Subject: Gripper for fitting left front doors

Our automation team equips door lines at this plant and its sister plants. We need a hand-guided door gripper for our air-balanced lift-assist arm, about 12 a year. One worker steers the trimmed door from the cabin side while another bolts the hinges.

The door weighs 35 kg, with its glass raised. Its lower hem is 3 to 6 mm thick and lies 1,100 mm below the middle of the glass and 40 mm outboard of it. The glass leans 15 degrees inward at the top, and its upper edge drops 150 mm over the middle 350 mm toward the hinges. The centre of gravity is 515 mm above the hem, 30 mm inboard of it and 60 mm hingeward of the glass's middle. The armrest stands 130 mm inboard of the hem. Painted faces must stay unmarked.

The top must tilt 5 degrees away from the hinges and 10 toward them, at about 10 degrees a second, and stay where it is left. Neither lost air, one leak nor one wrong press may drop the door. The arm's brakes may open only with hands on the tool. Allow for 300 N from an operator pushing or leaning on the tool between waist and shoulder height, and a 200 N sideways knock at the hem.

For the hinge worker, nothing may reach more than 220 mm past the centre of gravity, measured along the door. The arm's post hangs on the lock side and must stay 400 mm from that centre at any tilt. Its upright face has four M10 holes on a 90 mm square, with 8 mm dowels midway along the top and bottom. It supplies dry air at 0.5 to 0.7 MPa and 24 V; lift, yaw and control logic are in the arm.

The hall is humid; we want no rust, flakes or grease near paint. Keep the tool under 28 kg and about USD 7,000 in parts and labour. We have a general machine and fabrication shop, with local foundries, moulders, sheet-metal firms, platers and pneumatics dealers.

---

**Holding a door that may not be marked**

The door weighs 35 × 9.81 = 343 N. I can clamp the window frame, hang the door from suction cups, or stand it on its hem and steady it at the glass. A clamp presses on paint. Two 130 mm cups at -55 kPa pull 730 N each, and with friction of 0.5 they resist 730 N of sliding together. With one cup lost, 365 N is left against 343 N, which is too thin. So the hem carries the weight on a rest, and the cups hold the glass, so that a knock can't tip the door outward.

The glass edge drops toward the hinges, so the cups sit diagonally: 345 mm apart along the door, with the hinge-side cup 145 mm lower. Their stems are square to the 15 degree glass. Each has 20 mm of sprung travel and a 15 degree ball joint, to follow the curve. The springs give only about 6 to 15 N, so they don't lift the hem out of its seat. Each cup has its own ejector, holding valve and filter; one leak leaves the other cup and the rest working.

The hem stands in two blue nylon pads, 385 mm apart. A ramp leads it into a 70 degree vee, and between the pads a plunger valve reports the door. At 12 tools a year the pads are milled; a mould would not pay.

**One spine, in stainless**

A frame with two posts would put a second tube in front of the trim. I use one 40 × 60 × 2 mm box section, with a fork and rest below and a neck and cup bar above. Its door-side face is 200 mm inboard of the hem seat. Two polyurethane buffers stand on it, and their faces are still 153 mm from the seat, clear of the armrest.

Painted steel chips and then rusts. Aluminium is lighter, but the handles rule it out at these sizes. The left handle tubes are 25 × 1.5 mm, with a section modulus of 614 mm³. If the whole 300 N comes on one tube, 274 mm out from its flange, the stress is 300 × 274 / 614 = 134 MPa. Type 304 yields at about 215 MPa; 6061 beside a weld keeps less than 134. So the frame is 304, pickled and passivated.

The cost aim and 12 tools a year settle the process. Castings need patterns and then machining. Flat laser-cut plates and sawn tube need no patterns and little machining, so nearly every bracket is a flat profile of 3 to 15 mm. The four handle elbows share one 30 mm bend radius. Welding moves things, so the pivot seat, the cylinder's eyes and the flange's dowel holes are reamed afterwards, and the flange is faced.

**Tilting a door that hangs**

A pivot at the door's centre of gravity would need almost no torque, but nothing would bring the door back if the drive let go. I put the pivot 250 mm above that centre and 60 mm to its lock side. The door alone would then hang at atan(60/250) = 13.5 degrees, so after a leak it drifts toward an end stop and cannot turn over.

The most torque is needed with the top 7 degrees away from the hinges, where the centre lies 90 mm out: 343 × 0.090 = 31 N m. An electric screw would hold better, but adds a motor, a drive and their wiring. The arm already brings air, so a standard 40 mm bore, 50 mm stroke cylinder does it. At 0.6 MPa it pulls 633 N and pushes 754 N. On its shortest lever of 117 mm, less 8 % for the seals, that is 68 and 81 N m. At 0.5 MPa it still pushes with 68 N m.

Two M10 stop bolts end the travel at 7 and 13 degrees, 3 mm short of the cylinder's own ends. At 0.7 MPa the cylinder gives 880 N × 132 mm = 116 N m; on a 39 mm lever the stop takes 3 kN. A 200 N knock at the hem at that moment makes it about 6 kN. Strike plates spread this into the spine's front and back walls.

The pivot also carries the door's 200 mm overhang. Two flanged dry bushes sit with their centres 47 mm apart. The couple is 343 × 200 / 47 = 1.46 kN; with half the hanging weight that makes about 1.7 kN on 20 × 20 mm, or 4 MPa; pressing on a stop adds about 2 kN sideways to each. The bushes need no grease. The 20 mm pin is hardened 420 and ground, and shims take up what welding leaves between the cheeks.

The arm is a 100 × 50 × 2 mm box, which is stiff in twist and roomy for hoses. Near its root, at the opening for the tubes, the door, the tool and 300 N down on the far grip give about 420 N m on 8,250 mm³, or 51 MPa.

**Two hands, and room for the hinge worker**

The grips are 498 mm apart. Centred on the spine, the right one's reflector plate would reach 250 mm past the door's centre of gravity. I shift the whole handlebar 57 mm toward the post, which brings that to 193 mm. The left tubes become the longer ones.

A button box stands inside each grip, with 29 mm left for fingers. At the 7 degree stop the upper left tube stays 27 mm above the arm, so it doesn't trap a finger. The left box has the vacuum gauge, stop toggle, release and grip buttons; the right has the tilt selector, up, down and the second release. The two release buttons are in series, 357 mm apart and sunk in guard rings, so one press does nothing. The arm must also sense that the door's weight is off before it vents the cups.

A light barrier runs beside each grip, and a hand breaks it. These signals free the arm's brakes.

**Lines, assembly and service**

Eleven 4 mm lines pass through one twelve-way connector, with one way spare. A 6 mm union brings the ejectors' air, and two M12 plugs serve the sensors. All sit on an open bracket above the arm's root. Most tubes run along inside the arm, are tied to its floor, and leave near the pivot in free loops that take up the tilt.

The arm, spine, neck and handles are welded first; reamed seats and tapped threads follow. The spine is hung on its pin, the cylinder pinned in, the neck and handles bolted on, and the hoses drawn last. For service, each box face comes off with its M3 screws, and the cylinder with two clips.

**Check against the brief**

- Tilt range: met, 7 and 13 degrees. The speed is set at throttles and is to be tested.
- Staying put: missed in the strict sense. Check valves shut the air in, but air is springy. I expect about 1 degree as the door's weight comes on and 3 under a hard push. A rod lock would cure it, at more mass and cost. It must be fitted and hold the 1.4 kN knock given below; the drawn-in rod is free for only 19 mm, so the pins must go farther apart.
- No drop: met for one leaking cup, as the hem carries the weight and the other cup's 730 N faces only 30 N from the springs, and for one wrong press, as release takes two. Lost air is missed: the holding valves keep the vacuum, but there is no tank, and once it has leaked away the stem springs can push the door outward. A kinked cup tube isn't detected either. Without vacuum only the door's lean holds it, 343 × 0.03 = 10 N m, and 10 N at the glass tips it out. A padded catch over the window frame, touching the paint only if the cups let go, must hold the top without air, and is to be tried for hold and marks with the air off.
- Brakes: the signals are there, and the arm's logic must use them. A dirty barrier looks like a hand, so the logic must count one only if that beam has been clear since the last release.
- Strength: to be proof-loaded. Lifting gear should take twice its load without yielding, which leaves about 107 MPa in 304. With the whole door on one pad, the nearer fork plate carries 343 × (192.5 + 23) / 46 = 1.6 kN, 114 mm out from its heel, or 183 N m. A toe 29 mm deep would see 218 MPa and yield; it is 44 mm deep and sees 95 MPa. The plate's upright misses: at the spine's foot the same force is 234 mm out, and 376 N m on 6 × 45 mm makes about 185 MPa. It must be 64 mm deep there, which brings it to 96 MPa with the straight pull included, and about 52 mm at the heel. The 200 N knock then adds 100 × 151 / 384 = 39 MPa sideways, which misses again; a cross plate must join the two uprights, and has to be sized for this and for the knock's twist. With 300 N along the lower stem, a cup bar of 8 mm would see 174 MPa; at 12 mm it sees 77 MPa. The left handle tubes miss with their 134 MPa; a wall of 2.5 mm gives 906 mm³ and 91 MPa. If the hem is knocked while the cylinder presses, the bridge that holds the stops would see about 210 MPa at 10 mm; at 15 mm it sees about 100 MPa if its welded ends are rigid. That is too near 107 to count as shown; their give must be worked out, and the bridge thickened if it needs it. The cylinder misses: in mid-travel the same knock puts about 1.4 kN on it; that raises its shut-in air to at least 1.1 MPa, above its 1 MPa rating. Each end of the cylinder needs a relief valve, set between 0.7 and 1 MPa; how it branches off between check valve and cylinder has to be worked out.
- Hinge side: met, 193 mm against 220.
- Post: met. Its face is 451 mm from the pivot and at worst 453 mm from the centre of gravity, against 400.
- Armrest: met, 153 mm against 130.
- Mounting face: met, with four holes for M10 on a 90 mm square and 8 mm dowel holes midway along top and bottom.
- Paint: the cups touch only glass, but the nylon pads bear on the hem; marks are to be tested.
- Rust and grease: the bushes run dry, but rust isn't ruled out yet. Beside the spine, a blackened rod fork would rust first, and zinc, chrome or paint over plain steel would follow. So the rod fork, both cylinder pins, the piston rod, the stop bolts and the gauge's case are stainless. The pins and stop bolts are hardened 420, which resists rust less than the frame's 304; they must be passivated and tried in damp air.
- Mass: a sum over the pieces gives 26.1 kg, under 28; to be weighed. Deeper fork uprights and thicker handle tubes take about 0.9 kg of the last 1.9 kg; whether the rod lock, relief valves, catch and cross plate fit into the other 1 kg has to be worked out.
- Cost: not costed; parts and labour must be summed against the USD 7,000 before release. Flat plates, stock tube, one bend radius and a standard cylinder serve it.

The rod lock, the relief valves, the padded catch, the deeper fork uprights with their cross plate and the thicker handle tubes aren't in the model that follows yet; all must be made before its release.

design.py (build123d, millimetres) builds the pieces and their assembly, and ends with product, the parts list, where each made piece names the folder of its shop programs. Its other words: bodies: what moves as one, the first standing still; joins: how the copies of a body hold; joints: a tree, each at 0 in the pose drawn; stops: copies that meet at the end of a range; loops: pins that close a linkage; springs: their two ends; cables: drawn only; order: each copy with the way it comes from, and how far; show: about six seconds of the product at work; stands: false if it is held, hung or bolted down; mounted: what a wall, door or bench holds; part_of: the larger machine; carries: the load of its use; yearly: how many are made in a year; spec: the ratings, loads, sizes and flows of such a product; drives: what moves each axis; tools: tool points with their payload. Part 1 of 3:

FILE: design.py
"""Car door gripper: the end tool of a pneumatic lift-assist manipulator.

Two vacuum cups hold the glass, a padded rest takes the door's lower edge, and an air cylinder tilts
the whole spine in the plane of the door. x runs toward the hinges, y toward the door, z up.
Heights are counted from the tilt pivot.
"""

from math import atan2, cos, degrees, hypot, radians, sin, tan

from build123d import *


pivot_height = 826  # over the tool's lowest point
tilt_range = (-7, 13)  # leaves 27 between the upper left elbow and the arm (ISO 13854)
sheet_t, thin_t, plate_t, pad_t, thick_t, heavy_t = 1.5, 3, 5, 6, 8, 12
clearance = {3: 3.4, 4: 4.5, 5: 5.5, 6: 6.6, 8: 9, 10: 11}
pitch = {3: 0.5, 4: 0.7, 5: 0.8, 6: 1, 8: 1.25, 10: 1.5}
sink_d = {3: 6.72, 5: 11.2, 8: 17.92}  # ISO 10642 heads
clinch_sizes = {3: (4.2, 6.3, 1.5), 5: (6.4, 8.7, 2)}  # hole, body, height
g18, g18_pitch = 9.73, 0.907  # G1/8, ISO 228
g14, g14_pitch = 13.16, 1.337  # G1/4, ISO 228
weld_gap = 0.2
grommet_hole_d, grommet_rim, grommet_lip = 14, 2, 1.5
socket_d, socket_depth = 4, 8  # push-in ports for 4 mm tube
air_d, lead_d = 6, 3.5  # drive air and vacuum; the sensors' leads

# Arm
arm_w, arm_h, arm_wall, arm_r = 100, 50, 2, 4
arm_end = -105
arm_length = 335
arm_root = arm_end - arm_length
port_x, port_z, port_length, port_h = -129, 4, 42, 28
drop_xs, drop_y = (-328, -140), 33  # tube holes in the underside
arm_tie_x, arm_tie_ys, arm_tie_hole_d = -195, (-15, 27), 6  # the looms' strain relief
flange_size, flange_bolts, flange_dowel_d = 120, 90, 8  # four M10 and two dowels, to the carrier
flange_t, flange_window = heavy_t - 1, (90, 40)  # faced after welding
bracket_top, bracket_leg, bracket_leg_w, bracket_reach, bracket_bend_r = 100, 68, 50, 64, 4
dowel_way_d, dowel_way_drop = 11, bracket_top - flange_bolts / 2  # in the leg, for the upper dowel and its reamer
connector_spot, union_spot, plug_spots = (35, 0), (26, -37), [(26, 37), (50, 37)]  # on the bracket
connector_d, connector_neck, connector_pitch = 40, 18, 9
union_d, union_neck, inlet_d, inlet_thread = 14, 20, 12, 11
top_port_x = arm_root + connector_spot[0]
cheek_h, cheek_gap = 50, 78
cheek_length = -arm_end - pad_t
bridge_x, bridge_t, stop_z = -71, 15, 30
stop_head_d, stop_head_h, stop_crown = 25, 10, 40
stop_thread, stop_hex_h, stop_stud = 10, 5, 30
strike_w, strike_h, strike_z = 52, 30, 37

# Tilt pivot
pin_d, pin_play = 20, 0.04
pin_length = cheek_gap + 2 * thick_t + 2  # the caps clamp its ends, and leave the welded cheeks 1 a side
pin_screw, pin_tap_depth, pin_drill_depth = 8, 18, 23
cap_d, cap_t = 40, 6
peg_spot, peg_d, peg_length, peg_out = (-15, 0), 4, 12, 4  # keeps caps and pin from turning
peg_hole_d, peg_hole_depth = 4.2, 3.8
boss_d, boss_length, seat_d = 30, 67, 23
bush_length, bush_flange_t, bush_press, bush_bore = 20, 1.5, 0.04, pin_d + 0.02  # ISO 3547 flanged bush, as fitted
bush_flange_r, seat_chamfer = 1.5, 1.7  # the seat's mouth clears the bend under the bush's flange
shim_d, pivot_end_play = 28, 0.2  # DIN 988 shims, picked to suit the welded cheeks
shim_t = (cheek_gap - pivot_end_play - boss_length) / 2 - bush_flange_t - thin_t
thrust_d = 42

# Tilt cylinder: ISO 15552, bore 40, with an MP2 clevis and a DIN 71752 rod fork
rear_pin, rod_pin = (-375, -89), (-44, -125)
link_pin_d, link_pin_play = 12, 0.05
link_bush_d, link_bush_length, lug_t = 14, 5, 10
pin_span = hypot(rod_pin[0] - rear_pin[0], rod_pin[1] - rear_pin[1])
cylinder_slope = degrees(atan2(rear_pin[1] - rod_pin[1], rod_pin[0] - rear_pin[0]))
cylinder_bore, cylinder_size, barrel_d, tie_rod_pitch, rod_d = 40, 56, 46, 38, 16
stroke, piston_length, piston_lead = 50, 24, 6  # upright, the piston stands so far past mid-stroke
rear_cap, front_cap, end_cap_length = 25, 143, 37
piston_x = (rear_cap + end_cap_length + front_cap) / 2
cylinder_ports = (rear_cap + end_cap_length / 2, front_cap + end_cap_length / 2)
clevis_gap, clevis_w, clevis_play = 28, 52, 2  # the cylinder floats sideways between the two weldments
fork_size, fork_reach, fork_slot, fork_gap, rod_shoulder = 24, 72, 48, 12.2, 90
lock_feed, lock_pilot, lock_valve_rise = 11, 23, 16
tee_length, tee_branch = 24, 14
lug_pad_w, lug_pad_h, lug_pad_z = 44, 62, -119
lug_pad_t = plate_t  # leaves the rod fork clear of the lug's fillet weld, leg 3.5

# Spine
spine_w, spine_d, spine_wall, spine_r = 40, 60, 2, 4
spine_top, spine_foot = 185, -480
buffer_zs, rivet_nut_d = (160, -340), 9
spine_hose_y, spine_hose_z = 14, -70  # in the wall toward the arm
ledge_z, ledge_w, ledge_reach = 85, 25, 13
ear_w, ear_foot, ear_top = 46, 140, 262
neck_bolts = [(8, 216), (8, 248)]
ejector_screws = [(-6, 21), (6, 21)]  # behind the neck's sleeves, where a key reaches them
ejector_foot, ejector_base_t, ejector_w, ejector_h = spine_top + plate_t, 12, 11, 42
check_h, filter_h, sensing_h = 10, 14, 26
ejector_y, ejector_port_y, ejector_port_pitch, ejector_mouth = -11, -42, 11, 6

# Fork and rest
fork_top, fork_t, heel_y = -382, 6, 78
rest_z, rest_length, rest_front, rest_back = -779, 410, 124, 260
rest_window = (42, 147, 141, 203)
rest_rib_ys, rest_rib_h, toe_h = (206, 250), 26, 44  # one on each side of the seat; the toe takes the door on one pad
web_slot = (20, 10)
door_valve_size, door_port_x, door_port_depth, door_mouth, door_travel = (22, 24, 22), 5, 12, 15, 8
plunger_head_d, plunger_head_h, plunger_stud, plunger_stud_length = 28, 4, 4, 7
tube_clip_spot, tube_clip_slope = (52, -700), 23
pad_w, pad_h, pad_seat_y, pad_seat_h = 25, 64, 230, 12
vee_half, vee_r, vee_mouth_h, pad_lip_h = 35, 3.5, 19, 32  # the seat, for a hem of 3 to 6
pad_x, pad_spare_x = (rest_length - pad_w) / 2, 165
pad_screw_ys, pad_tap_depth, pad_drill_depth = (143, 175), 15, 20

# Neck and cup bar
neck_w, neck_gap, neck_foot = 44, 24, 196
sleeve_d, sleeve_bore, sleeve_length = 16, 8.4, spine_w - 0.2  # faced to suit the ears
tie_z, tie_h = 324, 23
bar_y, bar_z, bar_lean = 62, 377, 15  # square to the glass
bar_t, bar_top, bar_end_r = heavy_t, 32, 27
stem_spots = [(-174, 5), (171, -145)]
hose_angles = (41, 82)
rib_t, rib_v, rib_depth, rib_tip, rib_tabs, rib_tab_w = pad_t, 4, 36, 114, (42, 93), 28

# Cup mounts
stem_d, stem_play, stem_bore, stem_thread = 12, 0.05, 5.5, 10
stem_travel = 20
guide_d, guide_nose_d, guide_nose, guide_thread = 16, 14.4, 24, 42  # M16 x 1
guide_collar_d, guide_collar_t, guide_spigot_d, guide_spigot = 20, 3, 15, 14
guide_out = 45  # both lips lie in one plane; the nuts set each guide to the curve of the glass
spring_seat = guide_nose + guide_thread + guide_collar_t
spring_d, spring_wire, spring_coils, spring_free = 18, 1.1, 6, 47  # 6 to 15 N, so that the door's weight stays on the pads
spring_length = guide_spigot + stem_travel
stem_length = spring_seat + spring_length
washer_t = 2
ball_d, ball_neck_d, ball_rise, ball_lip, ball_range = 16, 9, 18, 6, 15
ball_z = stem_length + washer_t + ball_rise
disc_rise, disc_d, disc_t, cup_d, cup_h = 14, 80, 8, 130, 22
elbow_drop, swivel_end, coupling_end = 27, 58, 112

# Handles
handle_x, handle_top, handle_bottom = -57, 88, -268
tube_d, tube_wall, elbow_r, elbow_leg = 25, 1.5, 30, 108
elbow_half, grip_half, grip_y = 129, 249, -125
elbow_start = spine_w / 2 + pad_t + 1
long_reach, short_reach = elbow_half - handle_x - elbow_start, elbow_half + handle_x - elbow_start
clamp_w, clamp_h, clamp_rise = 46, 78, 8
pad_window = (28, 42)  # room for the elbow's root weld
clamp_holes = [(y, z) for z in (-30, 30) for y in (-14, 14)]
clamp_zs = (handle_top + clamp_rise, handle_bottom + clamp_rise)
upright_w, upright_t, upright_y, upright_half = 35, pad_t, -110, elbow_half + tube_d / 2
grip_length = handle_top - handle_bottom
grip_vent_d, grip_vent_z = 3, 15
outrigger_length, outrigger_front = grip_half - upright_half, upright_y - grip_y
gusset_y, gusset_length = -98, 52
hood_screws = [(x, y) for y in (21, 44) for x in (-15, 17)]
left_sensor, right_sensor, sensor_angle = (-26, -24), (22, -21), 45
sensor_size, sensor_screw_pitch, sensor_tap_depth = (32, 16, 28), 20, 8
reflector_spot, reflector_size, reflector_holes = (-21, -44), (52, 36, 5), [(-21, -13), (21, 13)]

# Button boxes
box_w, box_depth, box_back, box_foot = 60, 58.5, -72, handle_bottom + 4  # the foot clears the outrigger's fillet weld, leg 4
left_box_h, right_box_h = 221, 257
box_half = upright_half + upright_t + box_w / 2  # leaves 29 for the fingers beside each grip
box_bend_r, box_corner_gap, box_relief = 1.5, 0.2, 1.5
box_lip, box_tab, box_screw_x, box_screw_inset = 12.5, 16, 23.5, 8
box_hole_d, box_hole_depth, box_slot_w, box_slot_depth = 26, 27, 10, 9
box_mount_zs, box_mount_depth = (-200, -75), box_back - upright_y - upright_w / 2  # clear of the gussets' welds
face_split, face_seam = -89, 0.4
gauge_z, brake_z, left_release_z, grip_z = -88, -136, -189, -229
tilt_valve_z, up_z, down_z, right_release_z = -45, -124, -177, -230
dial_start, dial_sweep, needle_angle = -45, 270, 20
gauge_d, gauge_case_d, small_neck, large_neck, neck_length = 50, 42, 12, 18, 8
valve_size, valve_port_x, valve_port_depth, valve_mouth = (22, 24, 32), 15, 26, 11
button_travel, lever_range, knob_range = 3, 12, 45
guard_d, guard_bore, guard_thread, guard_h = 24, 21, 6, 12  # stands 2 over the release button
legend_size, legend_t = (24, 14), 1
left_legend_zs, right_legend_zs = (-53, -167, -209), (-108, -158, -208)

on_base = (Align.CENTER, Align.CENTER, Align.MIN)
under_base = (Align.CENTER, Align.CENTER, Align.MAX)
UP = (0, 0, 1)


def outline(*corners):
    """A flat shape through corners (x, y), or (x, y, radius) where one is rounded."""
    with BuildSketch() as shape:
        Polygon(*[c[:2] for c in corners], align=None)
        for x, y, *radius in corners:
            if radius:
                fillet(shape.vertices().sort_by_distance((x, y, 0))[0], radius[0])
    return shape.sketch


def half_section(*corners):
    """The half section of a round piece about Z, through corners (radius, z)."""
    return Plane.XZ * outline(*corners)


def turned_by(spot, angle, centre=(0, 0)):
    a = radians(angle)
    return centre[0] + spot[0] * cos(a) - spot[1] * sin(a), centre[1] + spot[0] * sin(a) + spot[1] * cos(a)


def sensor_holes(centre, angle):
    return [turned_by((s * sensor_screw_pitch / 2, 0), angle, centre) for s in (-1, 1)]


def drill_point(d):
    """Height of a carbide drill's 140 degree point."""
    return d / 2 * tan(radians(20))


# ---------------------------------------------------------------- arm


def make_arm_tube():
    with BuildPart() as tube:
        with BuildSketch(Plane.YZ.offset(arm_root)):
            RectangleRounded(arm_w, arm_h, arm_r)
            RectangleRounded(arm_w - 2 * arm_wall, arm_h - 2 * arm_wall, arm_r - arm_wall, mode=Mode.SUBTRACT)
        extrude(amount=arm_length)
        with BuildSketch(Plane.XZ), Locations((port_x, port_z)):
            SlotOverall(port_length, port_h)
        extrude(amount=arm_w, mode=Mode.SUBTRACT)
        with BuildSketch(), Locations((top_port_x, 0)):
            SlotOverall(port_length, port_h)  # under the connectors
        extrude(amount=arm_h, mode=Mode.SUBTRACT)
        with Locations(*[(x, drop_y) for x in drop_xs]):
            Cylinder(grommet_hole_d / 2, arm_h, align=under_base, mode=Mode.SUBTRACT)
        with Locations(*[(arm_tie_x, y) for y in arm_tie_ys]):
            Cylinder(arm_tie_hole_d / 2, arm_h, align=under_base, mode=Mode.SUBTRACT)
    return tube.part


flange_dowels = [(0, -flange_bolts / 2), (0, flange_bolts / 2)]


def make_arm_flange():
    with BuildPart() as flange:
        with BuildSketch():
            RectangleRounded(flange_size, flange_size, 12)
            RectangleRounded(*flange_window, 6, mode=Mode.SUBTRACT)
        extrude(amount=flange_t)
        with GridLocations(flange_bolts, flange_bolts, 2, 2):
            Hole(clearance[10] / 2)
        with Locations(*flange_dowels):
            Hole(flange_dowel_d / 2)
    return flange.part


def bracket_plan(start):
    """The connector bracket's shelf, from x = start."""
    leg, half = bracket_leg_w / 2, arm_w / 2
    with BuildSketch() as plan:
        add(outline((start, -leg), (12, -leg, 3), (18, -half, 4), (bracket_reach, -half, 6), (bracket_reach, half, 6), (18, half, 4),
                    (12, leg, 3), (start, leg)))
        for spots, d in (([connector_spot], connector_d), ([union_spot], union_d), (plug_spots, inlet_d)):
            with Locations(*spots):
                Circle(d / 2 + 0.15, mode=Mode.SUBTRACT)
    return plan.sketch


def make_connector_bracket():
    """Holds the carrier's connections in the open, where fingers reach both their sides."""
    r = bracket_bend_r + thin_t
    with BuildPart() as bracket:
        extrude(Plane.XZ * outline((0, bracket_leg), (0, 0, r), (r + 1, 0), (r + 1, thin_t), (thin_t, thin_t, bracket_bend_r),
                                   (thin_t, bracket_leg)), bracket_leg_w / 2, both=True)
        extrude(bracket_plan(r), thin_t, UP)
        with Locations(Plane.YZ), Locations((0, dowel_way_drop)):
            Hole(dowel_way_d / 2)
    return bracket.part


def make_arm_end_plate():
    with BuildPart() as plate:
        with BuildSketch():
            RectangleRounded(arm_w, arm_h, thin_t)
            SlotOverall(arm_w / 2, arm_h / 2, mode=Mode.SUBTRACT)  # for leading the tubes out of the port
        extrude(amount=pad_t)
    return plate.part


def make_cheek():
    with BuildPart() as cheek:
        with BuildSketch():
            Rectangle(cheek_length, cheek_h, align=(Align.MAX, Align.CENTER))
            Circle(cheek_h / 2)
        extrude(amount=thick_t)
        Hole(pin_d / 2)
        with Locations(peg_spot):
            Hole(peg_d / 2)
    return cheek.part


stop_holes = [(0, stop_z), (0, -stop_z)]


def make_stop_bridge():
    ear, body, tip = 13, 16, stop_z + 13
    upper = [(cheek_gap / 2, body), (ear, body, 6), (ear, tip, 12), (-ear, tip, 12), (-ear, body, 6), (-cheek_gap / 2, body)]
    with BuildPart() as bridge:
        extrude(outline(*upper, *[(x, -y, *r) for x, y, *r in reversed(upper)]), bridge_t, UP)
        with Locations(*stop_holes):
            Hole(stop_thread / 2)
    return bridge.part


def make_hanger():
    rise, back = -arm_h / 2 - rear_pin[1], arm_root - rear_pin[0]  # its heel stands on the flange
    with BuildPart() as hanger:
        extrude(outline((-12, -13, 11), (12, -13, 11), (21, rise), (back, rise), (back, rise - 25)), link_bush_length, UP)
        Hole(link_bush_d / 2)
    return hanger.part


# ---------------------------------------------------------------- tilt pivot


def make_pivot_pin():
    r, half, core = (pin_d - pin_play) / 2, pin_length / 2, 6.8
    end = [(0, half - pin_drill_depth - drill_point(core)), (core / 2, half - pin_drill_depth),
           (core / 2, half - pin_tap_depth), (pin_screw / 2, half - pin_tap_depth),
           (pin_screw / 2, half), (r - 1, half), (r, half - 1)]
    with BuildPart() as pin:
        revolve(half_section(*end, *[(x, -z) for x, z in reversed(end)]), Axis.Z)
    return pin.part


def make_pivot_cap():
    with BuildPart() as cap:
        Cylinder(cap_d / 2, cap_t, align=on_base)
        chamfer(cap.edges().sort_by(Axis.Z)[-1], 1)
        with Locations((0, 0, cap_t)):
            CounterSinkHole(clearance[pin_screw] / 2, sink_d[pin_screw] / 2, counter_sink_angle=90)
        with Locations(peg_spot):
            Cylinder(peg_hole_d / 2, peg_hole_depth, align=on_base, mode=Mode.SUBTRACT)
    return cap.part


def make_pivot_boss():
    with BuildPart() as boss:
        Cylinder((boss_d - weld_gap) / 2, boss_length)
        chamfer(boss.edges().filter_by(GeomType.CIRCLE), 0.5)
        Hole(seat_d / 2)
        chamfer(boss.edges().filter_by(GeomType.CIRCLE).group_by(SortBy.RADIUS)[0], seat_chamfer)
    return boss.part


def make_thrust_washer():
    with BuildPart() as washer:
        Cylinder(thrust_d / 2, thin_t, align=on_base)
        Hole(pin_d / 2 + 0.25)
    return washer.part


# ---------------------------------------------------------------- spine


def make_spine():
    with BuildPart() as spine:
        with BuildSketch(Plane.XY.offset(spine_foot)):
            RectangleRounded(spine_w, spine_d, spine_r)
            RectangleRounded(spine_w - 2 * spine_wall, spine_d - 2 * spine_wall, spine_r - spine_wall, mode=Mode.SUBTRACT)
        extrude(amount=spine_top - spine_foot)
        with Locations(Plane.XZ):
            Hole(boss_d / 2)
        with Locations(Plane.YZ), Locations(*[(y, z + v) for z in clamp_zs for y, v in clamp_holes]):
            Hole(clearance[6] / 2)  # room for the screws' tips
        with BuildSketch(Plane.XZ), Locations(*[(0, z) for z in buffer_zs]):
            Circle(rivet_nut_d / 2)
        extrude(amount=-spine_d, mode=Mode.SUBTRACT)
        with BuildSketch(Plane.YZ), Locations((spine_hose_y, spine_hose_z)):
            Circle(grommet_hole_d / 2)
        extrude(amount=-spine_w, mode=Mode.SUBTRACT)
    return spine.part


def make_spine_cap():
    with BuildPart() as cap:
        with BuildSketch():
            RectangleRounded(spine_w - spine_wall, spine_d - spine_wall, spine_r - 1)
        extrude(amount=plate_t)
        with Locations(*ejector_screws):
            Hole(4 / 2)
    return cap.part


def make_strike_plate():
    """Leads a stop's force into the spine's front and back walls."""
    with BuildPart() as plate:
        with BuildSketch():
            RectangleRounded(strike_w, strike_h, 3)
        extrude(amount=thick_t)
    return plate.part


def make_lug_pad():
    with BuildPart() as pad:
        with BuildSketch():
            RectangleRounded(lug_pad_w, lug_pad_h, 3)
        extrude(amount=lug_pad_t)
    return pad.part


def make_lug():
    root = -rod_pin[0] - spine_w / 2 - lug_pad_t
    with BuildPart() as lug:
        extrude(outline((root, 32), (-13, 8, 11), (-13, -13, 11), (root, -20)), lug_t, UP)
        Hole(link_bush_d / 2)
    return lug.part


def make_handle_pad():
    with BuildPart() as pad:
        with BuildSketch():
            RectangleRounded(clamp_w, clamp_h, 4)
            RectangleRounded(*pad_window, 6, mode=Mode.SUBTRACT)
        extrude(amount=pad_t)
        with Locations(*clamp_holes):
            Hole(6 / 2)
    return pad.part


def make_hose_ledge():
    with BuildPart() as ledge:
        extrude(outline((-ledge_w / 2, 0), (-ledge_w / 2, -ledge_reach, 4), (ledge_w / 2, -ledge_reach, 4), (ledge_w / 2, 0)), thin_t, UP)
        with BuildSketch(), Locations((0, -ledge_reach / 2)):
            SlotOverall(10, 4)  # for a tie
        extrude(amount=thin_t, mode=Mode.SUBTRACT)
    return ledge.part


def make_left_ear():
    y = ear_w / 2
    with BuildPart() as ear:
        extrude(outline((-y, ear_foot, 3), (y, ear_foot, 3), (y, ear_top, 6), (-y, ear_top, 6)), plate_t, UP)
        with Locations(*neck_bolts):
            Hole(clearance[8] / 2)
    return ear.part


def make_right_ear():
    """Its lobe shields the ejectors and their tubes."""
    y = ear_w / 2
    with BuildPart() as ear:
        extrude(outline((-y, ear_foot, 3), (y, ear_foot, 3), (y, 312, 10), (-44, 273, 10), (-38, 253, 8), (-y, 249, 5)), plate_t, UP)
        with Locations(*neck_bolts):
            Hole(clearance[8] / 2)
    return ear.part


# ---------------------------------------------------------------- fork and rest


def make_fork_plate():
    seat = rest_z - thin_t
    with BuildPart() as fork:
        extrude(outline((-27, fork_top, 4), (-27, -550, 500), (heel_y, seat - toe_h, 2.5), (rest_back, seat - toe_h, 4),
                        (rest_back, seat), (104, seat, 16), (26, -545, 500), (8, fork_top, 4)), fork_t, UP)
    return fork.part


rest_holes = [(s * pad_x, y) for s in (-1, 1) for y in pad_screw_ys] + [(s * pad_spare_x, pad_screw_ys[0]) for s in (-1, 1)]


def make_rest():
    x0, x1, y0, y1 = rest_window
    with BuildPart() as rest:
        with BuildSketch():
            with Locations((0, (rest_front + rest_back) / 2)):
                RectangleRounded(rest_length, rest_back - rest_front, 4)
            with Locations((0, (y0 + y1) / 2)), GridLocations(x0 + x1, 0, 2, 1):
                RectangleRounded(x1 - x0, y1 - y0, 4, mode=Mode.SUBTRACT)
        extrude(amount=thin_t)
        with Locations(*rest_holes):
            Hole(clearance[6] / 2)
        with Locations((0, pad_seat_y)):
            Hole(small_neck / 2 + 0.15)  # door-present valve
    return rest.part


def make_rest_rib():
    root, tip = spine_w / 2 + fork_t, rest_length / 2 - 5
    with BuildPart() as rib:
        extrude(outline((root, 0), (root, -rest_rib_h), (70, -rest_rib_h, 60), (tip, -5, 2), (tip, 0)), thin_t, UP)
    return rib.part


def make_rest_web():
    """Carries the ribs' bending on between the fork plates; the door valve's tubes pass through its slot."""
    with BuildPart() as web:
        with BuildSketch():
            Rectangle(spine_w - weld_gap, rest_rib_h, align=(Align.CENTER, Align.MAX))
            with Locations((0, -door_port_depth)):
                SlotOverall(*web_slot, mode=Mode.SUBTRACT)
        extrude(amount=thick_t)
    return web.part


pad_length, pad_seat = rest_back - rest_front, pad_seat_y - rest_front


def pad_profile(root_r=vee_r):
    """The ramp leads the door's hem into a vee, which centres it over the plunger."""
    apex, spread = pad_seat_h + vee_r - vee_r / sin(radians(vee_half)), tan(radians(vee_half))
    return outline((0, 0), (pad_length, 0), (pad_length, pad_lip_h, 2), (pad_seat + (pad_lip_h - apex) * spread, pad_lip_h, 3),
                   (pad_seat, apex, root_r), (pad_seat - (vee_mouth_h - apex) * spread, vee_mouth_h, 5), (26, pad_h, 6),
                   (10, pad_h, 4), (0, pad_h - 10, 4))


def make_door_pad():
    with BuildPart() as pad:
        extrude(pad_profile(), pad_w, UP)
        with Locations(Plane.XZ), Locations(*[(y - rest_front, pad_w / 2) for y in pad_screw_ys]):
            Hole(6 / 2, pad_tap_depth)
            Hole(5 / 2, pad_drill_depth)
    return pad.part


# ---------------------------------------------------------------- neck and cup bar


def on_bar(v, w=0):
    """(y, z) of a spot v up the cup bar's face and w toward the glass."""
    return turned_by((w, v), bar_lean, (bar_y, bar_z))


def make_neck_plate():
    y, slope = neck_w / 2, tan(radians(bar_lean))
    top, bottom = on_bar(bar_top - 4), on_bar(bar_top - 4 - neck_w)
    with BuildPart() as neck:
        extrude(outline((-y, neck_foot, 5), (y, neck_foot, 5), (y, bottom[1] - (bottom[0] - y) * slope, 30), bottom, top,
                        (thin_t - y, top[1] - (top[0] + y - thin_t) * slope, 48), (thin_t - y, tie_z), (-y, tie_z)), plate_t, UP)
        with Locations(*neck_bolts):
            Hole((sleeve_d + weld_gap) / 2)
    return neck.part


def make_neck_sleeve():
    with BuildPart() as sleeve:
        Cylinder(sleeve_d / 2, sleeve_length)
        chamfer(sleeve.edges().filter_by(GeomType.CIRCLE), 0.5)
        Hole(sleeve_bore / 2)
    return sleeve.part


def make_neck_tie():
    with BuildPart() as tie:
        with BuildSketch():
            RectangleRounded(neck_gap + 2 * plate_t, tie_h, 1)
        extrude(amount=thin_t)
    return tie.part


def make_cup_bar():
    (x0, v0), (x1, v1), r = *stem_spots, bar_end_r
    with BuildPart() as bar:
        extrude(outline((x0 - r, bar_top, r - 1), (x0 - r, v0 - r, r - 1), (x1 - r, v0 - r, 18), (x1 - r, v1 - r, r - 1),
                        (x1 + r, v1 - r, r - 1), (x1 + r, bar_top, 45)), bar_t, UP)
        extrude(outline((128, 17, 9), (128, -6, 9), (x1 - 9, -6, 20), (x1 - 9, v1 + 28, 9), (x1 + 13, v1 + 28, 9),
                        (x1 + 13, 17, 32)), bar_t, UP, mode=Mode.SUBTRACT)
        with BuildSketch(), Locations(*[(s * x, rib_v) for s in (-1, 1) for x in rib_tabs]):
            Rectangle(rib_tab_w + 2 * weld_gap, rib_t + weld_gap)
        extrude(amount=bar_t, mode=Mode.SUBTRACT)
        with Locations(*stem_spots):
            Hole(guide_d / 2 + 0.15)
    return bar.part


def make_bar_rib():
    root = neck_gap / 2 + plate_t
    with BuildPart() as rib:
        extrude(outline((root, 0), (rib_tip, 0), (rib_tip, 4, 2), (50, rib_depth - 5, 120), (root, rib_depth)), rib_t, UP)
        with BuildSketch(), Locations(*[(x, 0) for x in rib_tabs]):
            Rectangle(rib_tab_w, bar_t - 1, align=(Align.CENTER, Align.MAX))
        extrude(amount=rib_t)
    return rib.part


def make_stem():
    r, end = (stem_d - stem_play) / 2, stem_length + stem_thread
    with BuildPart() as stem:
        revolve(half_section((0, -stem_thread), (g18 / 2 - 0.6, -stem_thread), (g18 / 2, 0.6 - stem_thread), (g18 / 2, 0),
                             (r, 0), (r, stem_length), (g18 / 2, stem_length), (g18 / 2, end - 0.6),
                             (g18 / 2 - 0.6, end), (0, end)), Axis.Z)
        Hole(stem_bore / 2)
    return stem.part


def make_stem_guide():
    collar, end = guide_nose + guide_thread, spring_seat + guide_spigot
    with BuildPart() as guide:
        revolve(half_section((stem_d / 2, 0), (guide_nose_d / 2, 0), (guide_nose_d / 2, guide_nose),
                             (guide_d / 2, guide_nose + 0.8), (guide_d / 2, collar), (guide_collar_d / 2, collar),
                             (guide_collar_d / 2, spring_seat), (guide_spigot_d / 2, spring_seat),
                             (guide_spigot_d / 2, end - 0.3), (guide_spigot_d / 2 - 0.3, end),
                             (stem_d / 2 + 0.3, end), (stem_d / 2, end - 0.3)), Axis.Z)
    return guide.part


def make_stem_spring():
    with BuildPart() as spring:
        Cylinder(spring_d / 2, spring_length, align=on_base)
        Hole(spring_d / 2 - spring_wire)
    return spring.part


# ---------------------------------------------------------------- handles


def make_handle_flange():
    with BuildPart() as flange:
        with BuildSketch():
            RectangleRounded(clamp_w, clamp_h, 4)
        extrude(amount=pad_t)
        with Locations(*clamp_holes):
            Hole(clearance[6] / 2)
        with Locations((0, -clamp_rise)):
            Hole((tube_d + weld_gap) / 2)
    return flange.part


def elbow(reach):
    with BuildPart() as bent:
        with BuildLine():
            FilletPolyline((0, 0), (reach, 0), (reach, elbow_leg), radius=elbow_r)
        with BuildSketch(Plane.YZ):
            Circle(tube_d / 2)
            Circle(tube_d / 2 - tube_wall, mode=Mode.SUBTRACT)
        sweep()
    return bent.part


def make_long_elbow():
    return elbow(long_reach)


def make_short_elbow():
    return elbow(short_reach)


def make_tube_cap():
    with BuildPart() as cap:
        Cylinder(tube_d / 2 - 0.5, thin_t, align=on_base)
    return cap.part


def make_gusset():
    r = tube_d / 2
    with BuildPart() as gusset:
        with BuildSketch():
            Polygon((-r, 8), (r - 1, 8), (4 - r, gusset_length), (-r, gusset_length), align=None)
            Circle(r, mode=Mode.SUBTRACT)
        extrude(amount=plate_t)
    return gusset.part


def make_upright():
    with BuildPart() as upright:
        with BuildSketch(), Locations((0, (handle_top + handle_bottom) / 2)):
            Rectangle(upright_w, grip_length)
        extrude(amount=upright_t)
        with Locations(*[(0, z, upright_t) for z in box_mount_zs]):
            CounterSinkHole(clearance[5] / 2, sink_d[5] / 2, counter_sink_angle=90)
    return upright.part


def make_left_outrigger():
    front, back = outrigger_front, outrigger_front + upright_w
    with BuildPart() as outrigger:
        extrude(outline((outrigger_length, back), (-21, back, 3), (-21, -15, 14), (14, -15, 12), (24, front, 5),
                        (outrigger_length, front)), thick_t, UP)
        with Locations(*hood_screws):
            Hole(4 / 2)
    return outrigger.part


def make_right_outrigger():
    front, back = outrigger_front, outrigger_front + upright_w
    with BuildPart() as outrigger:
        extrude(outline((-outrigger_length, back), (-outrigger_length, front), (-18, front, 8), (-14, -14, 13),
                        (14, -14, 13), (14, back - 20, 10), (-6, back, 10)), thick_t, UP)
    return outrigger.part


def make_grip():
    with BuildPart() as grip:
        Cylinder(tube_d / 2, grip_length, align=on_base)
        Hole(tube_d / 2 - tube_wall)
        with BuildSketch(Plane.XZ), Locations((0, grip_vent_z)):
            Circle(grip_vent_d / 2)
        extrude(amount=-tube_d, mode=Mode.SUBTRACT)
    return grip.part


def make_sensor_hood():
    with BuildPart() as hood:
        extrude(outline((-21, 51, 3), (-44, 15, 3), (-48, -16, 3), (-20, -44, 3), (24, 0, 3), (24, 51, 3)), thin_t, UP)
        with Locations(*hood_screws):
            Hole(clearance[4] / 2)
        with Locations(*[(x, y, thin_t) for x, y in sensor_holes(left_sensor, -sensor_angle)]):
            CounterSinkHole(clearance[3] / 2, sink_d[3] / 2, counter_sink_angle=90)
    return hood.part


def make_sensor_shelf():
    with BuildPart() as shelf:
        extrude(outline((0, 30, 2), (0, 17, 2), (16, 14, 2), (16, -14, 2), (3, -27, 2), (16, -40, 2), (41, -15, 2),
                        (31, -5, 5), (31, 18, 5), (16, 30, 2)), plate_t, UP)
        with Locations(*[(x, y, plate_t) for x, y in sensor_holes(right_sensor, sensor_angle)]):
            CounterSinkHole(clearance[3] / 2, sink_d[3] / 2, counter_sink_angle=90)
    return shelf.part


reflector_screws = [turned_by(h, -sensor_angle, reflector_spot) for h in reflector_holes]


def make_reflector_bracket():
    with BuildPart() as bracket:
        extrude(outline((24, 51, 3), (-21, 51, 3), (-21, 25, 3), (-70, -24, 3), (-15, -79, 3), (14, -50, 3), (-27, -9, 3),
                        (-4, 14, 3), (24, 14, 3)), thin_t, UP)
        with Locations(*hood_screws):
            Hole(clearance[4] / 2)
        with Locations(*reflector_screws):
            Hole(3 / 2)
    return bracket.part


def make_tape_plate():
    with BuildPart() as plate:
        extrude(outline((-10, 12, 2), (-10, -20, 2), (22, -52, 2), (62, -12, 2), (28, 22, 2)), thin_t, UP)
    return plate.part


# ---------------------------------------------------------------- button boxes


def box_tabs(height):
    """(from, to) along each side wall of the tabs that carry the face, from the box's middle."""
    end, split = height / 2 - sheet_t - box_corner_gap, face_split - box_foot - height / 2
    middle = [(split - box_tab, split + box_tab)] if height == right_box_h else []
    return [(-end, box_tab - height / 2), *middle, (height / 2 - box_tab, end)]


def face_screws(z0, z1):
    return [(s * box_screw_x, z) for z in (z0 + box_screw_inset, z1 - box_screw_inset) for s in (-1, 1)]


left_face_screws = face_screws(box_foot, box_foot + left_box_h)
right_face_screws = face_screws(box_foot, face_split)
selector_screws = face_screws(face_split, box_foot + right_box_h)


def box(height, screws, inner_side):
    """A tray with its back on z = 0: four walls, and tabs that are turned in under the face."""
    t, r, middle = sheet_t, box_bend_r + sheet_t, box_foot + height / 2
    w, h, trim = box_w / 2, height / 2, sheet_t + box_corner_gap

    def channel(half):
        return outline((-half, box_depth), (-half, 0, r), (half, 0, r), (half, box_depth), (half - t, box_depth),
                       (half - t, t, box_bend_r), (t - half, t, box_bend_r), (t - half, box_depth))

    tab = outline((w, box_depth - r - 1), (w, box_depth, r), (w - box_lip, box_depth), (w - box_lip, box_depth - t),
                  (w - t, box_depth - t, box_bend_r), (w - t, box_depth - r - 1))
    with BuildPart() as tray:
        extrude(Plane.XZ * channel(w), h - r, both=True)
        extrude(Plane.YZ * channel(h), w - r, both=True)
        with Locations((0, 0, r)):
            with GridLocations(box_w - t, 0, 2, 1):
                Box(t, height - 2 * trim, box_depth - r, align=on_base)
            with GridLocations(0, height - t, 1, 2):
                Box(box_w - 2 * trim, t, box_depth - r, align=on_base)
        for y0, y1 in box_tabs(height):
            with Locations((0, (y0 + y1) / 2, box_depth)), GridLocations(box_w - t, 0, 2, 1):
                Box(t, y1 - y0 + 2 * box_relief, r + t / 2, align=under_base, mode=Mode.SUBTRACT)
            for side in (Plane.XZ, Plane.XZ.rotated((0, 0, 180))):
                extrude(Pos(0, y0, 0) * (side * tab), y1 - y0, (0, 1, 0))
        with BuildSketch(Plane.XZ):
            with Locations((0, box_hole_depth)):
                Circle(box_hole_d / 2)
            with Locations((0, box_slot_depth + box_slot_w)):
                SlotOverall(2 * box_slot_w, box_slot_w, rotation=90)
        extrude(amount=-height, mode=Mode.SUBTRACT)
        with Locations(*[(x, z - middle, box_depth) for x, z in screws]):
            Hole(clinch_sizes[3][0] / 2, r)
        with BuildSketch(Plane.YZ), Locations(*[(z - middle, box_mount_depth) for z in box_mount_zs]):
            Circle(clinch_sizes[5][0] / 2)
        extrude(amount=inner_side * box_w, mode=Mode.SUBTRACT)
    return tray.part


def make_left_box():
    return box(left_box_h, left_face_screws, 1)


def make_right_box():
    return box(right_box_h, right_face_screws + selector_screws, -1)


def face(z0, z1, screws, necks):
    with BuildPart() as plate:
        with BuildSketch():
            with Locations((0, (z0 + z1) / 2)):
                RectangleRounded(box_w, z1 - z0, 2)
            for z, d in necks:
                with Locations((0, z)):
                    Circle(d / 2 + 0.15, mode=Mode.SUBTRACT)
        extrude(amount=sheet_t)
        with Locations(*screws):
            Hole(clearance[3] / 2)
    return plate.part


def make_left_face():
    necks = [(gauge_z, gauge_case_d), (brake_z, small_neck), (left_release_z, large_neck), (grip_z, small_neck)]
    return face(box_foot, box_foot + left_box_h, left_face_screws, necks)


def make_right_face():
    necks = [(up_z, small_neck), (down_z, small_neck), (right_release_z, large_neck)]
    return face(box_foot, face_split - face_seam / 2, right_face_screws, necks)


def make_selector_plate():
    return face(face_split + face_seam / 2, box_foot + right_box_h, selector_screws, [(tilt_valve_z, large_neck)])


def make_legend_plate():
    with BuildPart() as legend:
        with BuildSketch():
            RectangleRounded(*legend_size, 1)
        extrude(amount=legend_t)
    return legend.part


# ---------------------------------------------------------------- bought: standard parts


def socket_screw(head, length, d, key, key_top, key_depth, shank_top=0):
    with BuildPart() as screw:
        revolve(half_section((0, -length), (0.4 * d, -length), (d / 2, 0.1 * d - length), (d / 2, shank_top), *head), Axis.Z)
        with BuildSketch(Plane.XY.offset(key_top)):
            RegularPolygon(key / 2, 6, major_radius=False)
        extrude(amount=-key_depth, mode=Mode.SUBTRACT)
    return screw.part


def make_cap_screw(d, length):
    r, key = {4: (3.5, 3), 6: (5, 5)}[d]
    return socket_screw([(r, 0), (r, 0.9 * d), (0.9 * r, d), (0, d)], length, d, key, d, 0.55 * d)


def make_button_screw(d, length):
    r, key = {3: (2.85, 2), 4: (3.8, 2.5), 6: (5.25, 4), 8: (7, 5)}[d]
    k = 0.55 * d
    return socket_screw([(r, 0), (r, 0.15 * k), (0.8 * r, 0.7 * k), (0.48 * r, k), (0, k)], length, d, key, k, 0.6 * k)


def make_sunk_screw(d, length):
    r, key = sink_d[d] / 2, {3: 2, 5: 3, 8: 5}[d]
    return socket_screw([(r, 0), (0, 0)], length, d, key, 0, 0.44 * d, d / 2 - r)


def make_nut(d, flats, height, collar=0):
    with BuildPart() as nut:
        with BuildSketch():
            RegularPolygon(flats / 2, 6, major_radius=False)
        extrude(amount=height)
        edge = 0.06 * flats
        revolve(half_section((0, 0), (flats / 2, 0), (0.6 * flats, edge), (0.6 * flats, height - edge), (flats / 2, height),
                             (0, height)), Axis.Z, mode=Mode.INTERSECT)
        if collar:
            with Locations((0, 0, height)):
                Cone(0.47 * flats, 0.4 * flats, collar, align=on_base)
        Hole(d / 2)
    return nut.part


def make_ring(bore, d, height):
    with BuildPart() as ring:
        Cylinder(d / 2, height, align=on_base)
        Hole(bore / 2)
    return ring.part


def make_clinch_nut(d):
    shank, body, height = clinch_sizes[d]
    with BuildPart() as nut:
        Cylinder(body / 2, height, align=on_base)
        Cylinder(shank / 2, 0.9, align=under_base)
        Hole(d / 2)
    return nut.part


def make_rivet_nut():
    with BuildPart() as nut:
        Cylinder(6.5, 1.5, align=on_base)
        Cylinder(rivet_nut_d / 2, 12, align=under_base)
        Hole(6 / 2)
    return nut.part


def make_grommet(wall, hole_d=grommet_hole_d):
    seat = hole_d / 2
    bore, lip = seat - grommet_rim, seat + grommet_lip
    with BuildPart() as grommet:
        revolve(half_section((bore, grommet_lip, 0.8), (lip, grommet_lip, 1), (lip, 0), (seat, 0), (seat, -wall), (lip - 0.7, -wall),
                             (seat - 0.5, -wall - grommet_lip), (bore, -wall - grommet_lip, 0.8)), Axis.Z)
    return grommet.part


def make_oval_grommet(length, width, wall):
    with BuildPart() as grommet:
        for z, height, lip in ((0, grommet_lip, grommet_lip), (-wall, wall, 0), (-wall - grommet_lip, grommet_lip, 0.8)):
            with BuildSketch(Plane.XY.offset(z)):
                SlotOverall(length + 2 * lip, width + 2 * lip)
                SlotOverall(length - 2 * grommet_rim, width - 2 * grommet_rim, mode=Mode.SUBTRACT)
            extrude(amount=height)
        fillet(grommet.edges().group_by(Axis.Z)[-1], 0.8)
    return grommet.part


def make_pivot_bush():
    r, bore = (seat_d + bush_press) / 2, bush_bore / 2
    with BuildPart() as bush:
        revolve(half_section((bore, bush_flange_t, 1), (boss_d / 2, bush_flange_t), (boss_d / 2, 0), (r, 0, bush_flange_r),
                             (r, 1 - bush_length), (r - 0.4, -bush_length), (bore, -bush_length)), Axis.Z)
    return bush.part


def make_buffer():
    with BuildPart() as buffer:
        revolve(half_section((0, -12), (3, -12), (3, 0), (15, 0), (12, 45, 6), (0, 45)), Axis.Z)
    return buffer.part


def make_stop_bolt():
    with BuildPart() as bolt:
        Cylinder(stop_head_d / 2, stop_head_h, align=under_base)
        with Locations((0, 0, -stop_crown)):
            Sphere(stop_crown, mode=Mode.INTERSECT)
        with BuildSketch(Plane.XY.offset(-stop_head_h)):
            RegularPolygon(11, 6, major_radius=False)
        extrude(amount=-stop_hex_h)
        with Locations((0, 0, -stop_head_h - stop_hex_h)):
            Cylinder(stop_thread / 2, stop_stud, align=under_base)
    return bolt.part


def make_peg():
    with BuildPart() as peg:
        Cylinder(peg_d / 2, peg_length, align=on_base)
        chamfer(peg.edges().filter_by(GeomType.CIRCLE), 0.4)
    return peg.part


def make_blanking_plug():
    with BuildPart() as plug:
        Cylinder(socket_d / 2, socket_depth, align=under_base)
        Cylinder(3, 6, align=on_base)
    return plug.part


def make_tube_clip():
    with BuildPart() as clip:
        with BuildSketch(Plane.XZ):
            with Locations((0, 3.5)):
                RectangleRounded(13, 7, 0.8)
            with Locations((0, 4)):
                SlotOverall(9.5, 4.2, mode=Mode.SUBTRACT)
            with Locations((0, 7)):
                Rectangle(3.4, 4, mode=Mode.SUBTRACT)
        extrude(amount=5, both=True)
    return clip.part


def make_link_pin(grip, head_d):
    """A headed pin with a groove for a DIN 6799 9 clip."""
    r, groove = (link_pin_d - link_pin_play) / 2, grip + 0.2
    with BuildPart() as pin:
        revolve(half_section((0, 4), (head_d / 2 - 1, 4), (head_d / 2, 3), (head_d / 2, 0), (r, 0), (r, -groove),
                             (4.5, -groove), (4.5, -groove - 1.15), (r, -groove - 1.15), (r, -groove - 3),
                             (r - 1, -groove - 4), (0, -groove - 4)), Axis.Z)
    return pin.part


def make_e_clip():
    with BuildPart() as clip:
        with BuildSketch():
            Circle(18.5 / 2)
            Circle(9 / 2, mode=Mode.SUBTRACT)
            Rectangle(10, 7.6, align=(Align.MIN, Align.CENTER), mode=Mode.SUBTRACT)
        extrude(amount=1.1)
    return clip.part


# ---------------------------------------------------------------- bought: cylinder


def make_cylinder_body():
    """Along x from the clevis pin."""
    with BuildPart() as body:
        for start, length in ((rear_cap - 9, 8.5), (rear_cap, end_cap_length), (front_cap, end_cap_length)):
            with BuildSketch(Plane.YZ.offset(start)):
                RectangleRounded(cylinder_size, cylinder_size, 5)
            extrude(amount=length)
        with BuildSketch(Plane.YZ.offset(rear_cap - 1)):
            Circle(barrel_d / 2)
            with GridLocations(tie_rod_pitch, tie_rod_pitch, 2, 2):
                Circle(3)
        extrude(amount=front_cap - rear_cap + 2)
        with BuildSketch(Plane.YZ.offset(front_cap + end_cap_length)):
            Circle(35 / 2)
        extrude(amount=16)
        with BuildSketch(Plane.YZ.offset(front_cap + end_cap_length)), GridLocations(tie_rod_pitch, tie_rod_pitch, 2, 2):
            RegularPolygon(5, 6, major_radius=False)
        extrude(amount=5)
        ear = outline((rear_cap - 8, 26), (-14, 12, 12), (-14, -12, 12), (rear_cap - 8, -26))
        for side in (-1, 1):
            extrude(Pos(0, side * clevis_gap / 2, 0) * (Plane.XZ * ear), (clevis_w - clevis_gap) / 2, (0, side, 0))
        with Locations(Plane.XZ):
            Hole((link_pin_d + link_pin_play) / 2)
        with Locations(Plane.YZ.offset(piston_x)):
            Cylinder(cylinder_bore / 2, stroke + piston_length, mode=Mode.SUBTRACT)
            Cylinder(rod_d / 2 + 0.05, pin_span, align=on_base, mode=Mode.SUBTRACT)
        with Locations(Plane.ZX.offset(cylinder_size / 2)), Locations(*[(0, x) for x in cylinder_ports]):
            Hole(g14 / 2, 11)
    return body.part


def make_piston_rod():
    piston, shoulder = piston_x + piston_lead, pin_span - rod_shoulder
    with BuildPart() as rod:
        with Locations(Plane.YZ.offset(piston)):
            Cylinder(cylinder_bore / 2 - 0.05, piston_length)
            Cylinder(rod_d / 2, shoulder - piston, align=on_base)
        with Locations(Plane.YZ.offset(shoulder)):
            Cylinder(12 / 2, 36, align=on_base)
    return rod.part


def make_rod_fork():
    with BuildPart() as fork:
        extrude(Plane.XZ * outline((-fork_slot - 8, -12), (14, -12, 10), (14, 12, 10), (-fork_slot - 8, 12)), fork_size / 2, both=True)
        with Locations(Plane.YZ.offset(-fork_reach)):
            Cylinder(10, fork_reach - fork_slot, align=on_base)
            Cylinder(12 / 2, fork_reach - fork_slot, align=on_base, mode=Mode.SUBTRACT)
        Box(2 * fork_slot, fork_gap, fork_size, mode=Mode.SUBTRACT)
        with Locations(Plane.XZ):
            Hole(link_pin_d / 2)
    return fork.part


def make_lock_valve():
    """Screws in along -z. Both ports look along +x: the inner one is the feed, the outer one the pilot."""
    with BuildPart() as valve:
        Cylinder(g14 / 2, 9, align=under_base)
        Cylinder(9, 29, align=on_base)
        Cylinder(4, 36, align=on_base)
        with Locations(Plane.YZ), Locations((0, lock_feed), (0, lock_pilot)):
            Cylinder(4.5, lock_valve_rise, align=on_base)
            with Locations((0, 0, lock_valve_rise)):
                Cylinder(socket_d / 2, socket_depth, align=under_base, mode=Mode.SUBTRACT)
    return valve.part


def make_feed_tee():
    """Its stem points to -z, into a lock valve's feed port; its branch looks along +x."""
    with BuildPart() as tee:
        Cylinder(socket_d / 2, socket_depth, align=under_base)
        Cylinder(4.5, tee_length, align=on_base)
        with Locations(Plane.YZ), Locations((0, tee_length / 2)):
            Cylinder(4, tee_branch, align=on_base)
            Cylinder(1.25, tee_branch, align=on_base, mode=Mode.SUBTRACT)
            with Locations((0, 0, tee_branch)):
                Cylinder(socket_d / 2, socket_depth, align=under_base, mode=Mode.SUBTRACT)
        with Locations((0, 0, tee_length)):
            Hole(socket_d / 2, socket_depth)
        Hole(1.25)
    return tee.part


# ---------------------------------------------------------------- bought: vacuum side


def make_ball_socket():
    mouth = (ball_neck_d / 2 + ball_lip * sin(radians(ball_range))) / cos(radians(ball_range))
    with BuildPart() as socket:
        with BuildSketch():
            RegularPolygon(9.5, 6, major_radius=False)
        extrude(amount=9)
        with Locations((0, 0, 9)):
            Cylinder(11, ball_rise + ball_lip - 9, align=on_base)
        Cylinder(g18 / 2, stem_thread - 1, align=on_base, mode=Mode.SUBTRACT)
        with Locations((0, 0, ball_rise)):
            Sphere(ball_d / 2 + 0.03, mode=Mode.SUBTRACT)
            Cylinder(mouth, ball_lip, align=on_base, mode=Mode.SUBTRACT)
        Hole(4)
    return socket.part


def make_ball_stud():
    with BuildPart() as stud:
        Sphere(ball_d / 2)
        Cylinder(ball_neck_d / 2, disc_rise, align=on_base)
        with BuildSketch(Plane.XY.offset(disc_rise - 3)):
            RegularPolygon(8.5, 6, major_radius=False)
        extrude(amount=3)
        with Locations((0, 0, disc_rise)):
            Cylinder(g14 / 2, disc_t - 1, align=on_base)
        Hole(2)
    return stud.part


def make_cup_disc():
    with BuildPart() as disc:
        Cylinder(disc_d / 2, disc_t, align=on_base)
        fillet(disc.edges().sort_by(Axis.Z)[0], 2)
        Hole(g14 / 2)
    return disc.part


def make_cup():
    r, lip = disc_d / 2, cup_d / 2
    with BuildPart() as cup:
        revolve(half_section((8, disc_t), (r, disc_t), (r, 4), (r + 8, 4, 14), (lip, cup_h - 1.5), (lip, cup_h), (lip - 3, cup_h),
                             (r + 4, disc_t + 4, 20), (8, disc_t + 4)), Axis.Z)
        with PolarLocations(r - 12, 8), Locations((0, 0, disc_t + 4)):
            Cylinder(5, 3, align=on_base)  # cleats against sliding
    return cup.part


def make_hose_elbow():
    with BuildPart() as fitting:
        with BuildSketch():
            RegularPolygon(7.5, 6, major_radius=False)
        extrude(amount=-10)
        Cylinder(6.5, elbow_drop, align=under_base)
        with Locations(Plane.YZ), Locations((0, -elbow_drop)):
            Sphere(7.5)
            Cylinder(6, 20, align=on_base)
            with Locations((0, 0, 20)):
                Hole(6 / 2, 12)
        Hole(g18 / 2, stem_thread)
        Hole(2, elbow_drop)
        with Locations(Plane.YZ), Locations((0, -elbow_drop)):
            Cylinder(2, 10, align=on_base, mode=Mode.SUBTRACT)
    return fitting.part


def plug_in(start, shoulder, end, d):
    """An in-line unit along z: a 6 mm stem at one end, a 6 mm push-in socket at the other."""
    with BuildPart() as unit:
        revolve(half_section((2, start), (3, start), (3, shoulder), (d / 2 - 1, shoulder), (d / 2, shoulder + 1), (d / 2, end - 5),
                             (d / 2 - 2, end - 3), (d / 2 - 2, end), (3, end), (3, end - 12), (2, end - 12)), Axis.Z)
    return unit.part


def make_hose_swivel():
    return plug_in(8, 30, swivel_end, 14)


def make_hose_coupling():
    return plug_in(swivel_end - 12, coupling_end - 24, coupling_end, 13)

ejector_ports = {line: (x * ejector_port_pitch / 2, ejector_port_y + y * ejector_port_pitch / 2)
                 for line, x, y in (("drive", 1, -1), ("blow-off", -1, -1), ("proof", -1, 1), ("gauge", 1, 1))}


def make_ejector_base():
    with BuildPart() as base:
        extrude(outline((-11.5, 27, 2), (-11.5, ejector_port_y - 12, 2), (11.5, ejector_port_y - 12, 2), (11.5, 27, 2)), ejector_base_t, UP)
        for line, port in ejector_ports.items():
            d = air_d if line == "drive" else socket_d
            with Locations((*port, -ejector_mouth)):
                Cylinder(d / 2 + 2.3, ejector_mouth, align=on_base)
                Cylinder(d / 2, socket_depth, align=on_base, mode=Mode.SUBTRACT)
        with Locations(*ejector_screws):
            Hole(clearance[4] / 2)
    return base.part


def make_ejector_module(height):
    """Ejector, holding valve or filter: one of the blocks that are stacked on each station."""
    with BuildPart() as module:
        with BuildSketch():
            RectangleRounded(ejector_w, 20, 1.5)
        extrude(amount=height)
        chamfer(module.edges().group_by(Axis.Z)[-1], 0.5)
    return module.part


def make_silencer():
    with BuildPart() as silencer:
        Cylinder(5, 16, align=on_base)
        fillet(silencer.edges().sort_by(Axis.Z)[-1], 2)
    return silencer.part


def make_sensing_valve():
    with BuildPart() as valve:
        with BuildSketch():
            RectangleRounded(ejector_w, 18, 1.5)
        extrude(amount=sensing_h - 6)
        Cylinder(5, sensing_h, align=on_base)
        with Locations((0, 0, sensing_h)):
            Hole(air_d / 2, socket_depth)
    return valve.part


# ---------------------------------------------------------------- bought: the carrier's connections

connector_ways = [(i - 1.5, j - 1.5) for i in range(4) for j in range(4) if i in (1, 2) or j in (1, 2)]


def make_multi_connector():
    """Its collar bears at z = 0: a keyed socket above, twelve push-in ports below."""
    with BuildPart() as connector:
        revolve(half_section((0, -connector_neck), (connector_d / 2, -connector_neck), (connector_d / 2, 0), (23, 0), (23, 4, 1),
                             (21, 4), (21, 16), (18.5, 16), (18.5, 6), (0, 6)), Axis.Z)
        with Locations((18, 0, 6)):
            Box(2.5, 4, 10, align=on_base)
        with Locations(*[(i * connector_pitch, j * connector_pitch, -connector_neck) for i, j in connector_ways]):
            Cylinder(socket_d / 2, socket_depth, align=on_base, mode=Mode.SUBTRACT)
            Hole(1.25)
    return connector.part


def make_bulkhead_union():
    with BuildPart() as union:
        with BuildSketch():
            RegularPolygon(8.5, 6, major_radius=False)
        extrude(amount=5)
        Cylinder(6, 12, align=on_base)
        Cylinder(union_d / 2, union_neck, align=under_base)
        with Locations((0, 0, 12 - socket_depth), (0, 0, -union_neck)):
            Cylinder(air_d / 2, socket_depth, align=on_base, mode=Mode.SUBTRACT)
        Hole(2)
    return union.part


def make_supply_plug():  # IEC 61076-2-101, M12 A-coded
    with BuildPart() as plug:
        with BuildSketch():
            RegularPolygon(7.5, 6, major_radius=False)
        extrude(amount=3)
        with Locations((0, 0, -inlet_thread)):
            Cylinder(inlet_d / 2, inlet_thread + 14, align=on_base)
        with BuildSketch(Plane.XY.offset(5)):
            Circle(4.2)
            with PolarLocations(2.5, 4, 45):
                Circle(0.5, mode=Mode.SUBTRACT)
            with Locations((4.2, 0)):
                Circle(0.8, mode=Mode.SUBTRACT)
        extrude(amount=9, mode=Mode.SUBTRACT)
    return plug.part


# ---------------------------------------------------------------- bought: controls


def panel_valve(neck):
    """Behind the panel, which it touches at z = 0: a supply tee on its left, an outlet on its right, both along y."""
    with BuildPart() as valve:
        with BuildSketch():
            RectangleRounded(*valve_size[:2], 2)
        extrude(amount=-valve_size[2])
        Cylinder(neck / 2, neck_length, align=on_base)
        with Locations(Plane.ZX):
            with Locations((-valve_port_depth, -valve_port_x)):
                Cylinder(4.5, 2 * valve_mouth)
            with Locations((-valve_port_depth, -valve_port_x, -valve_mouth)):
                Cylinder(socket_d / 2, socket_depth, align=on_base, mode=Mode.SUBTRACT)
            with Locations((-valve_port_depth, valve_port_x, -4)):
                Cylinder(4.5, valve_mouth + 4, align=on_base)
    return valve.part


def plunger_valve(body, neck, travel):
    with BuildPart() as valve:
        add(body)
        with Locations((0, 0, -2)):
            Cylinder(neck / 2 - 1.9, 2 * neck_length, align=on_base, mode=Mode.SUBTRACT)
            Cylinder(neck / 2 - 0.9, 3 + travel, align=under_base, mode=Mode.SUBTRACT)
    return valve.part


def make_button_valve(neck):
    return plunger_valve(panel_valve(neck), neck, button_travel)


def make_door_valve():
    with BuildPart() as body:
        with BuildSketch():
            RectangleRounded(*door_valve_size[:2], 2)
        extrude(amount=-door_valve_size[2])
        Cylinder(small_neck / 2, neck_length, align=on_base)
        with Locations(Plane.ZX), Locations((-door_port_depth, 0)), GridLocations(0, 2 * door_port_x, 1, 2):
            Cylinder(4, door_mouth, align=on_base)
    return plunger_valve(body.part, small_neck, door_travel)


def make_button(neck, travel=button_travel):
    r, top = neck / 2 - 2, neck_length + travel + 0.5
    with BuildPart() as button:
        revolve(half_section((0, -5), (r + 1, -5), (r + 1, -2), (r, -2), (r, top, 1.5), (0, top)), Axis.Z)
    return button.part


plunger_top = neck_length + door_travel + 0.5


def make_door_plunger():
    with BuildPart() as plunger:
        add(make_button(small_neck, door_travel))
        with Locations((0, 0, plunger_top)):
            Hole(plunger_stud / 2, plunger_stud_length + 1)
    return plunger.part


def make_plunger_head():
    """Wider than the pads' vee, so that the hem always lands on its flat."""
    r, stud = plunger_head_d / 2, plunger_stud / 2
    with BuildPart() as head:
        revolve(half_section((0, -plunger_stud_length), (stud, -plunger_stud_length), (stud, 0), (r, 0), (r, 1.5, 1),
                             (r - 5, plunger_head_h, 5), (0, plunger_head_h)), Axis.Z)
    return head.part


def make_toggle_valve():
    with BuildPart() as valve:
        add(panel_valve(small_neck))
        with Locations((0, 0, neck_length / 2)):
            Sphere(3.05, mode=Mode.SUBTRACT)
            with Locations(*[Rot(a, 0, 0) for a in (-lever_range, 0, lever_range)]):
                Cylinder(1.55, neck_length, align=on_base, mode=Mode.SUBTRACT)
            with Locations(Plane.YZ):
                Cylinder(1.05, 9, mode=Mode.SUBTRACT)
    return valve.part


def make_toggle_lever():
    with BuildPart() as lever:
        Sphere(3)
        revolve(half_section((0, 0), (1.5, 0), (1.5, 6), (2.3, 18, 1.8), (0, 18)), Axis.Z)
        with Locations(Plane.YZ):
            Cylinder(1, 8.9)
    return lever.part


def make_tilt_valve():
    with BuildPart() as valve:
        add(panel_valve(large_neck))
        with Locations(Plane.ZX), Locations((-valve_port_depth, 0)):
            Cylinder(4.5, valve_mouth + 4, align=on_base)
        with Locations((0, 0, -6)):
            Cylinder(4.05, 3 * neck_length, align=on_base, mode=Mode.SUBTRACT)
            Cylinder(7.05, 6.1, align=under_base, mode=Mode.SUBTRACT)
    return valve.part


knob_foot, knob_h, knob_flat = 11, 11, 3


def make_tilt_spindle():
    with BuildPart() as spindle:
        revolve(half_section((0, -12.05), (7, -12.05), (7, -6.05), (4, -6.05), (4, knob_foot + 8), (0, knob_foot + 8)), Axis.Z)
        with Locations((knob_flat, 0, knob_foot)):
            Box(4, 8, 8, align=(Align.MIN, Align.CENTER, Align.MIN), mode=Mode.SUBTRACT)
    return spindle.part


def make_tilt_knob():
    with BuildPart() as knob:
        Cylinder(13, knob_h, align=on_base)
        fillet(knob.edges().sort_by(Axis.Z)[-1], 2)
        with BuildSketch():
            Circle(4)
            with Locations((knob_flat, 0)):
                Rectangle(4, 8, align=(Align.MIN, Align.CENTER), mode=Mode.SUBTRACT)
        extrude(amount=8, mode=Mode.SUBTRACT)
        with Locations(Plane.YZ.offset(13)), Locations((0, knob_h / 2)):
            Cylinder(2.5, 7, align=under_base, mode=Mode.SUBTRACT)
    return knob.part


def make_knob_lever():
    with BuildPart() as lever:
        revolve(half_section((0, 6), (2.5, 6), (2.5, 37, 2), (0, 37)), Axis.Z)
    return lever.part


def make_ring_nut(neck, d, height):
    with BuildPart() as nut:
        Cylinder(d / 2, height, align=on_base)
        chamfer(nut.edges().sort_by(Axis.Z)[-1], 0.8)
        Hole(neck / 2)
        with PolarLocations(d / 2, 2):
            Box(1.6, 2.5, 2 * height, mode=Mode.SUBTRACT)
    return nut.part


def make_guard_ring():
    with BuildPart() as ring:
        revolve(half_section((large_neck / 2, 0), (guard_d / 2, 0), (guard_d / 2, guard_h, 0.6), (guard_bore / 2, guard_h, 0.6),
                             (guard_bore / 2, guard_thread), (large_neck / 2, guard_thread)), Axis.Z)
    return ring.part
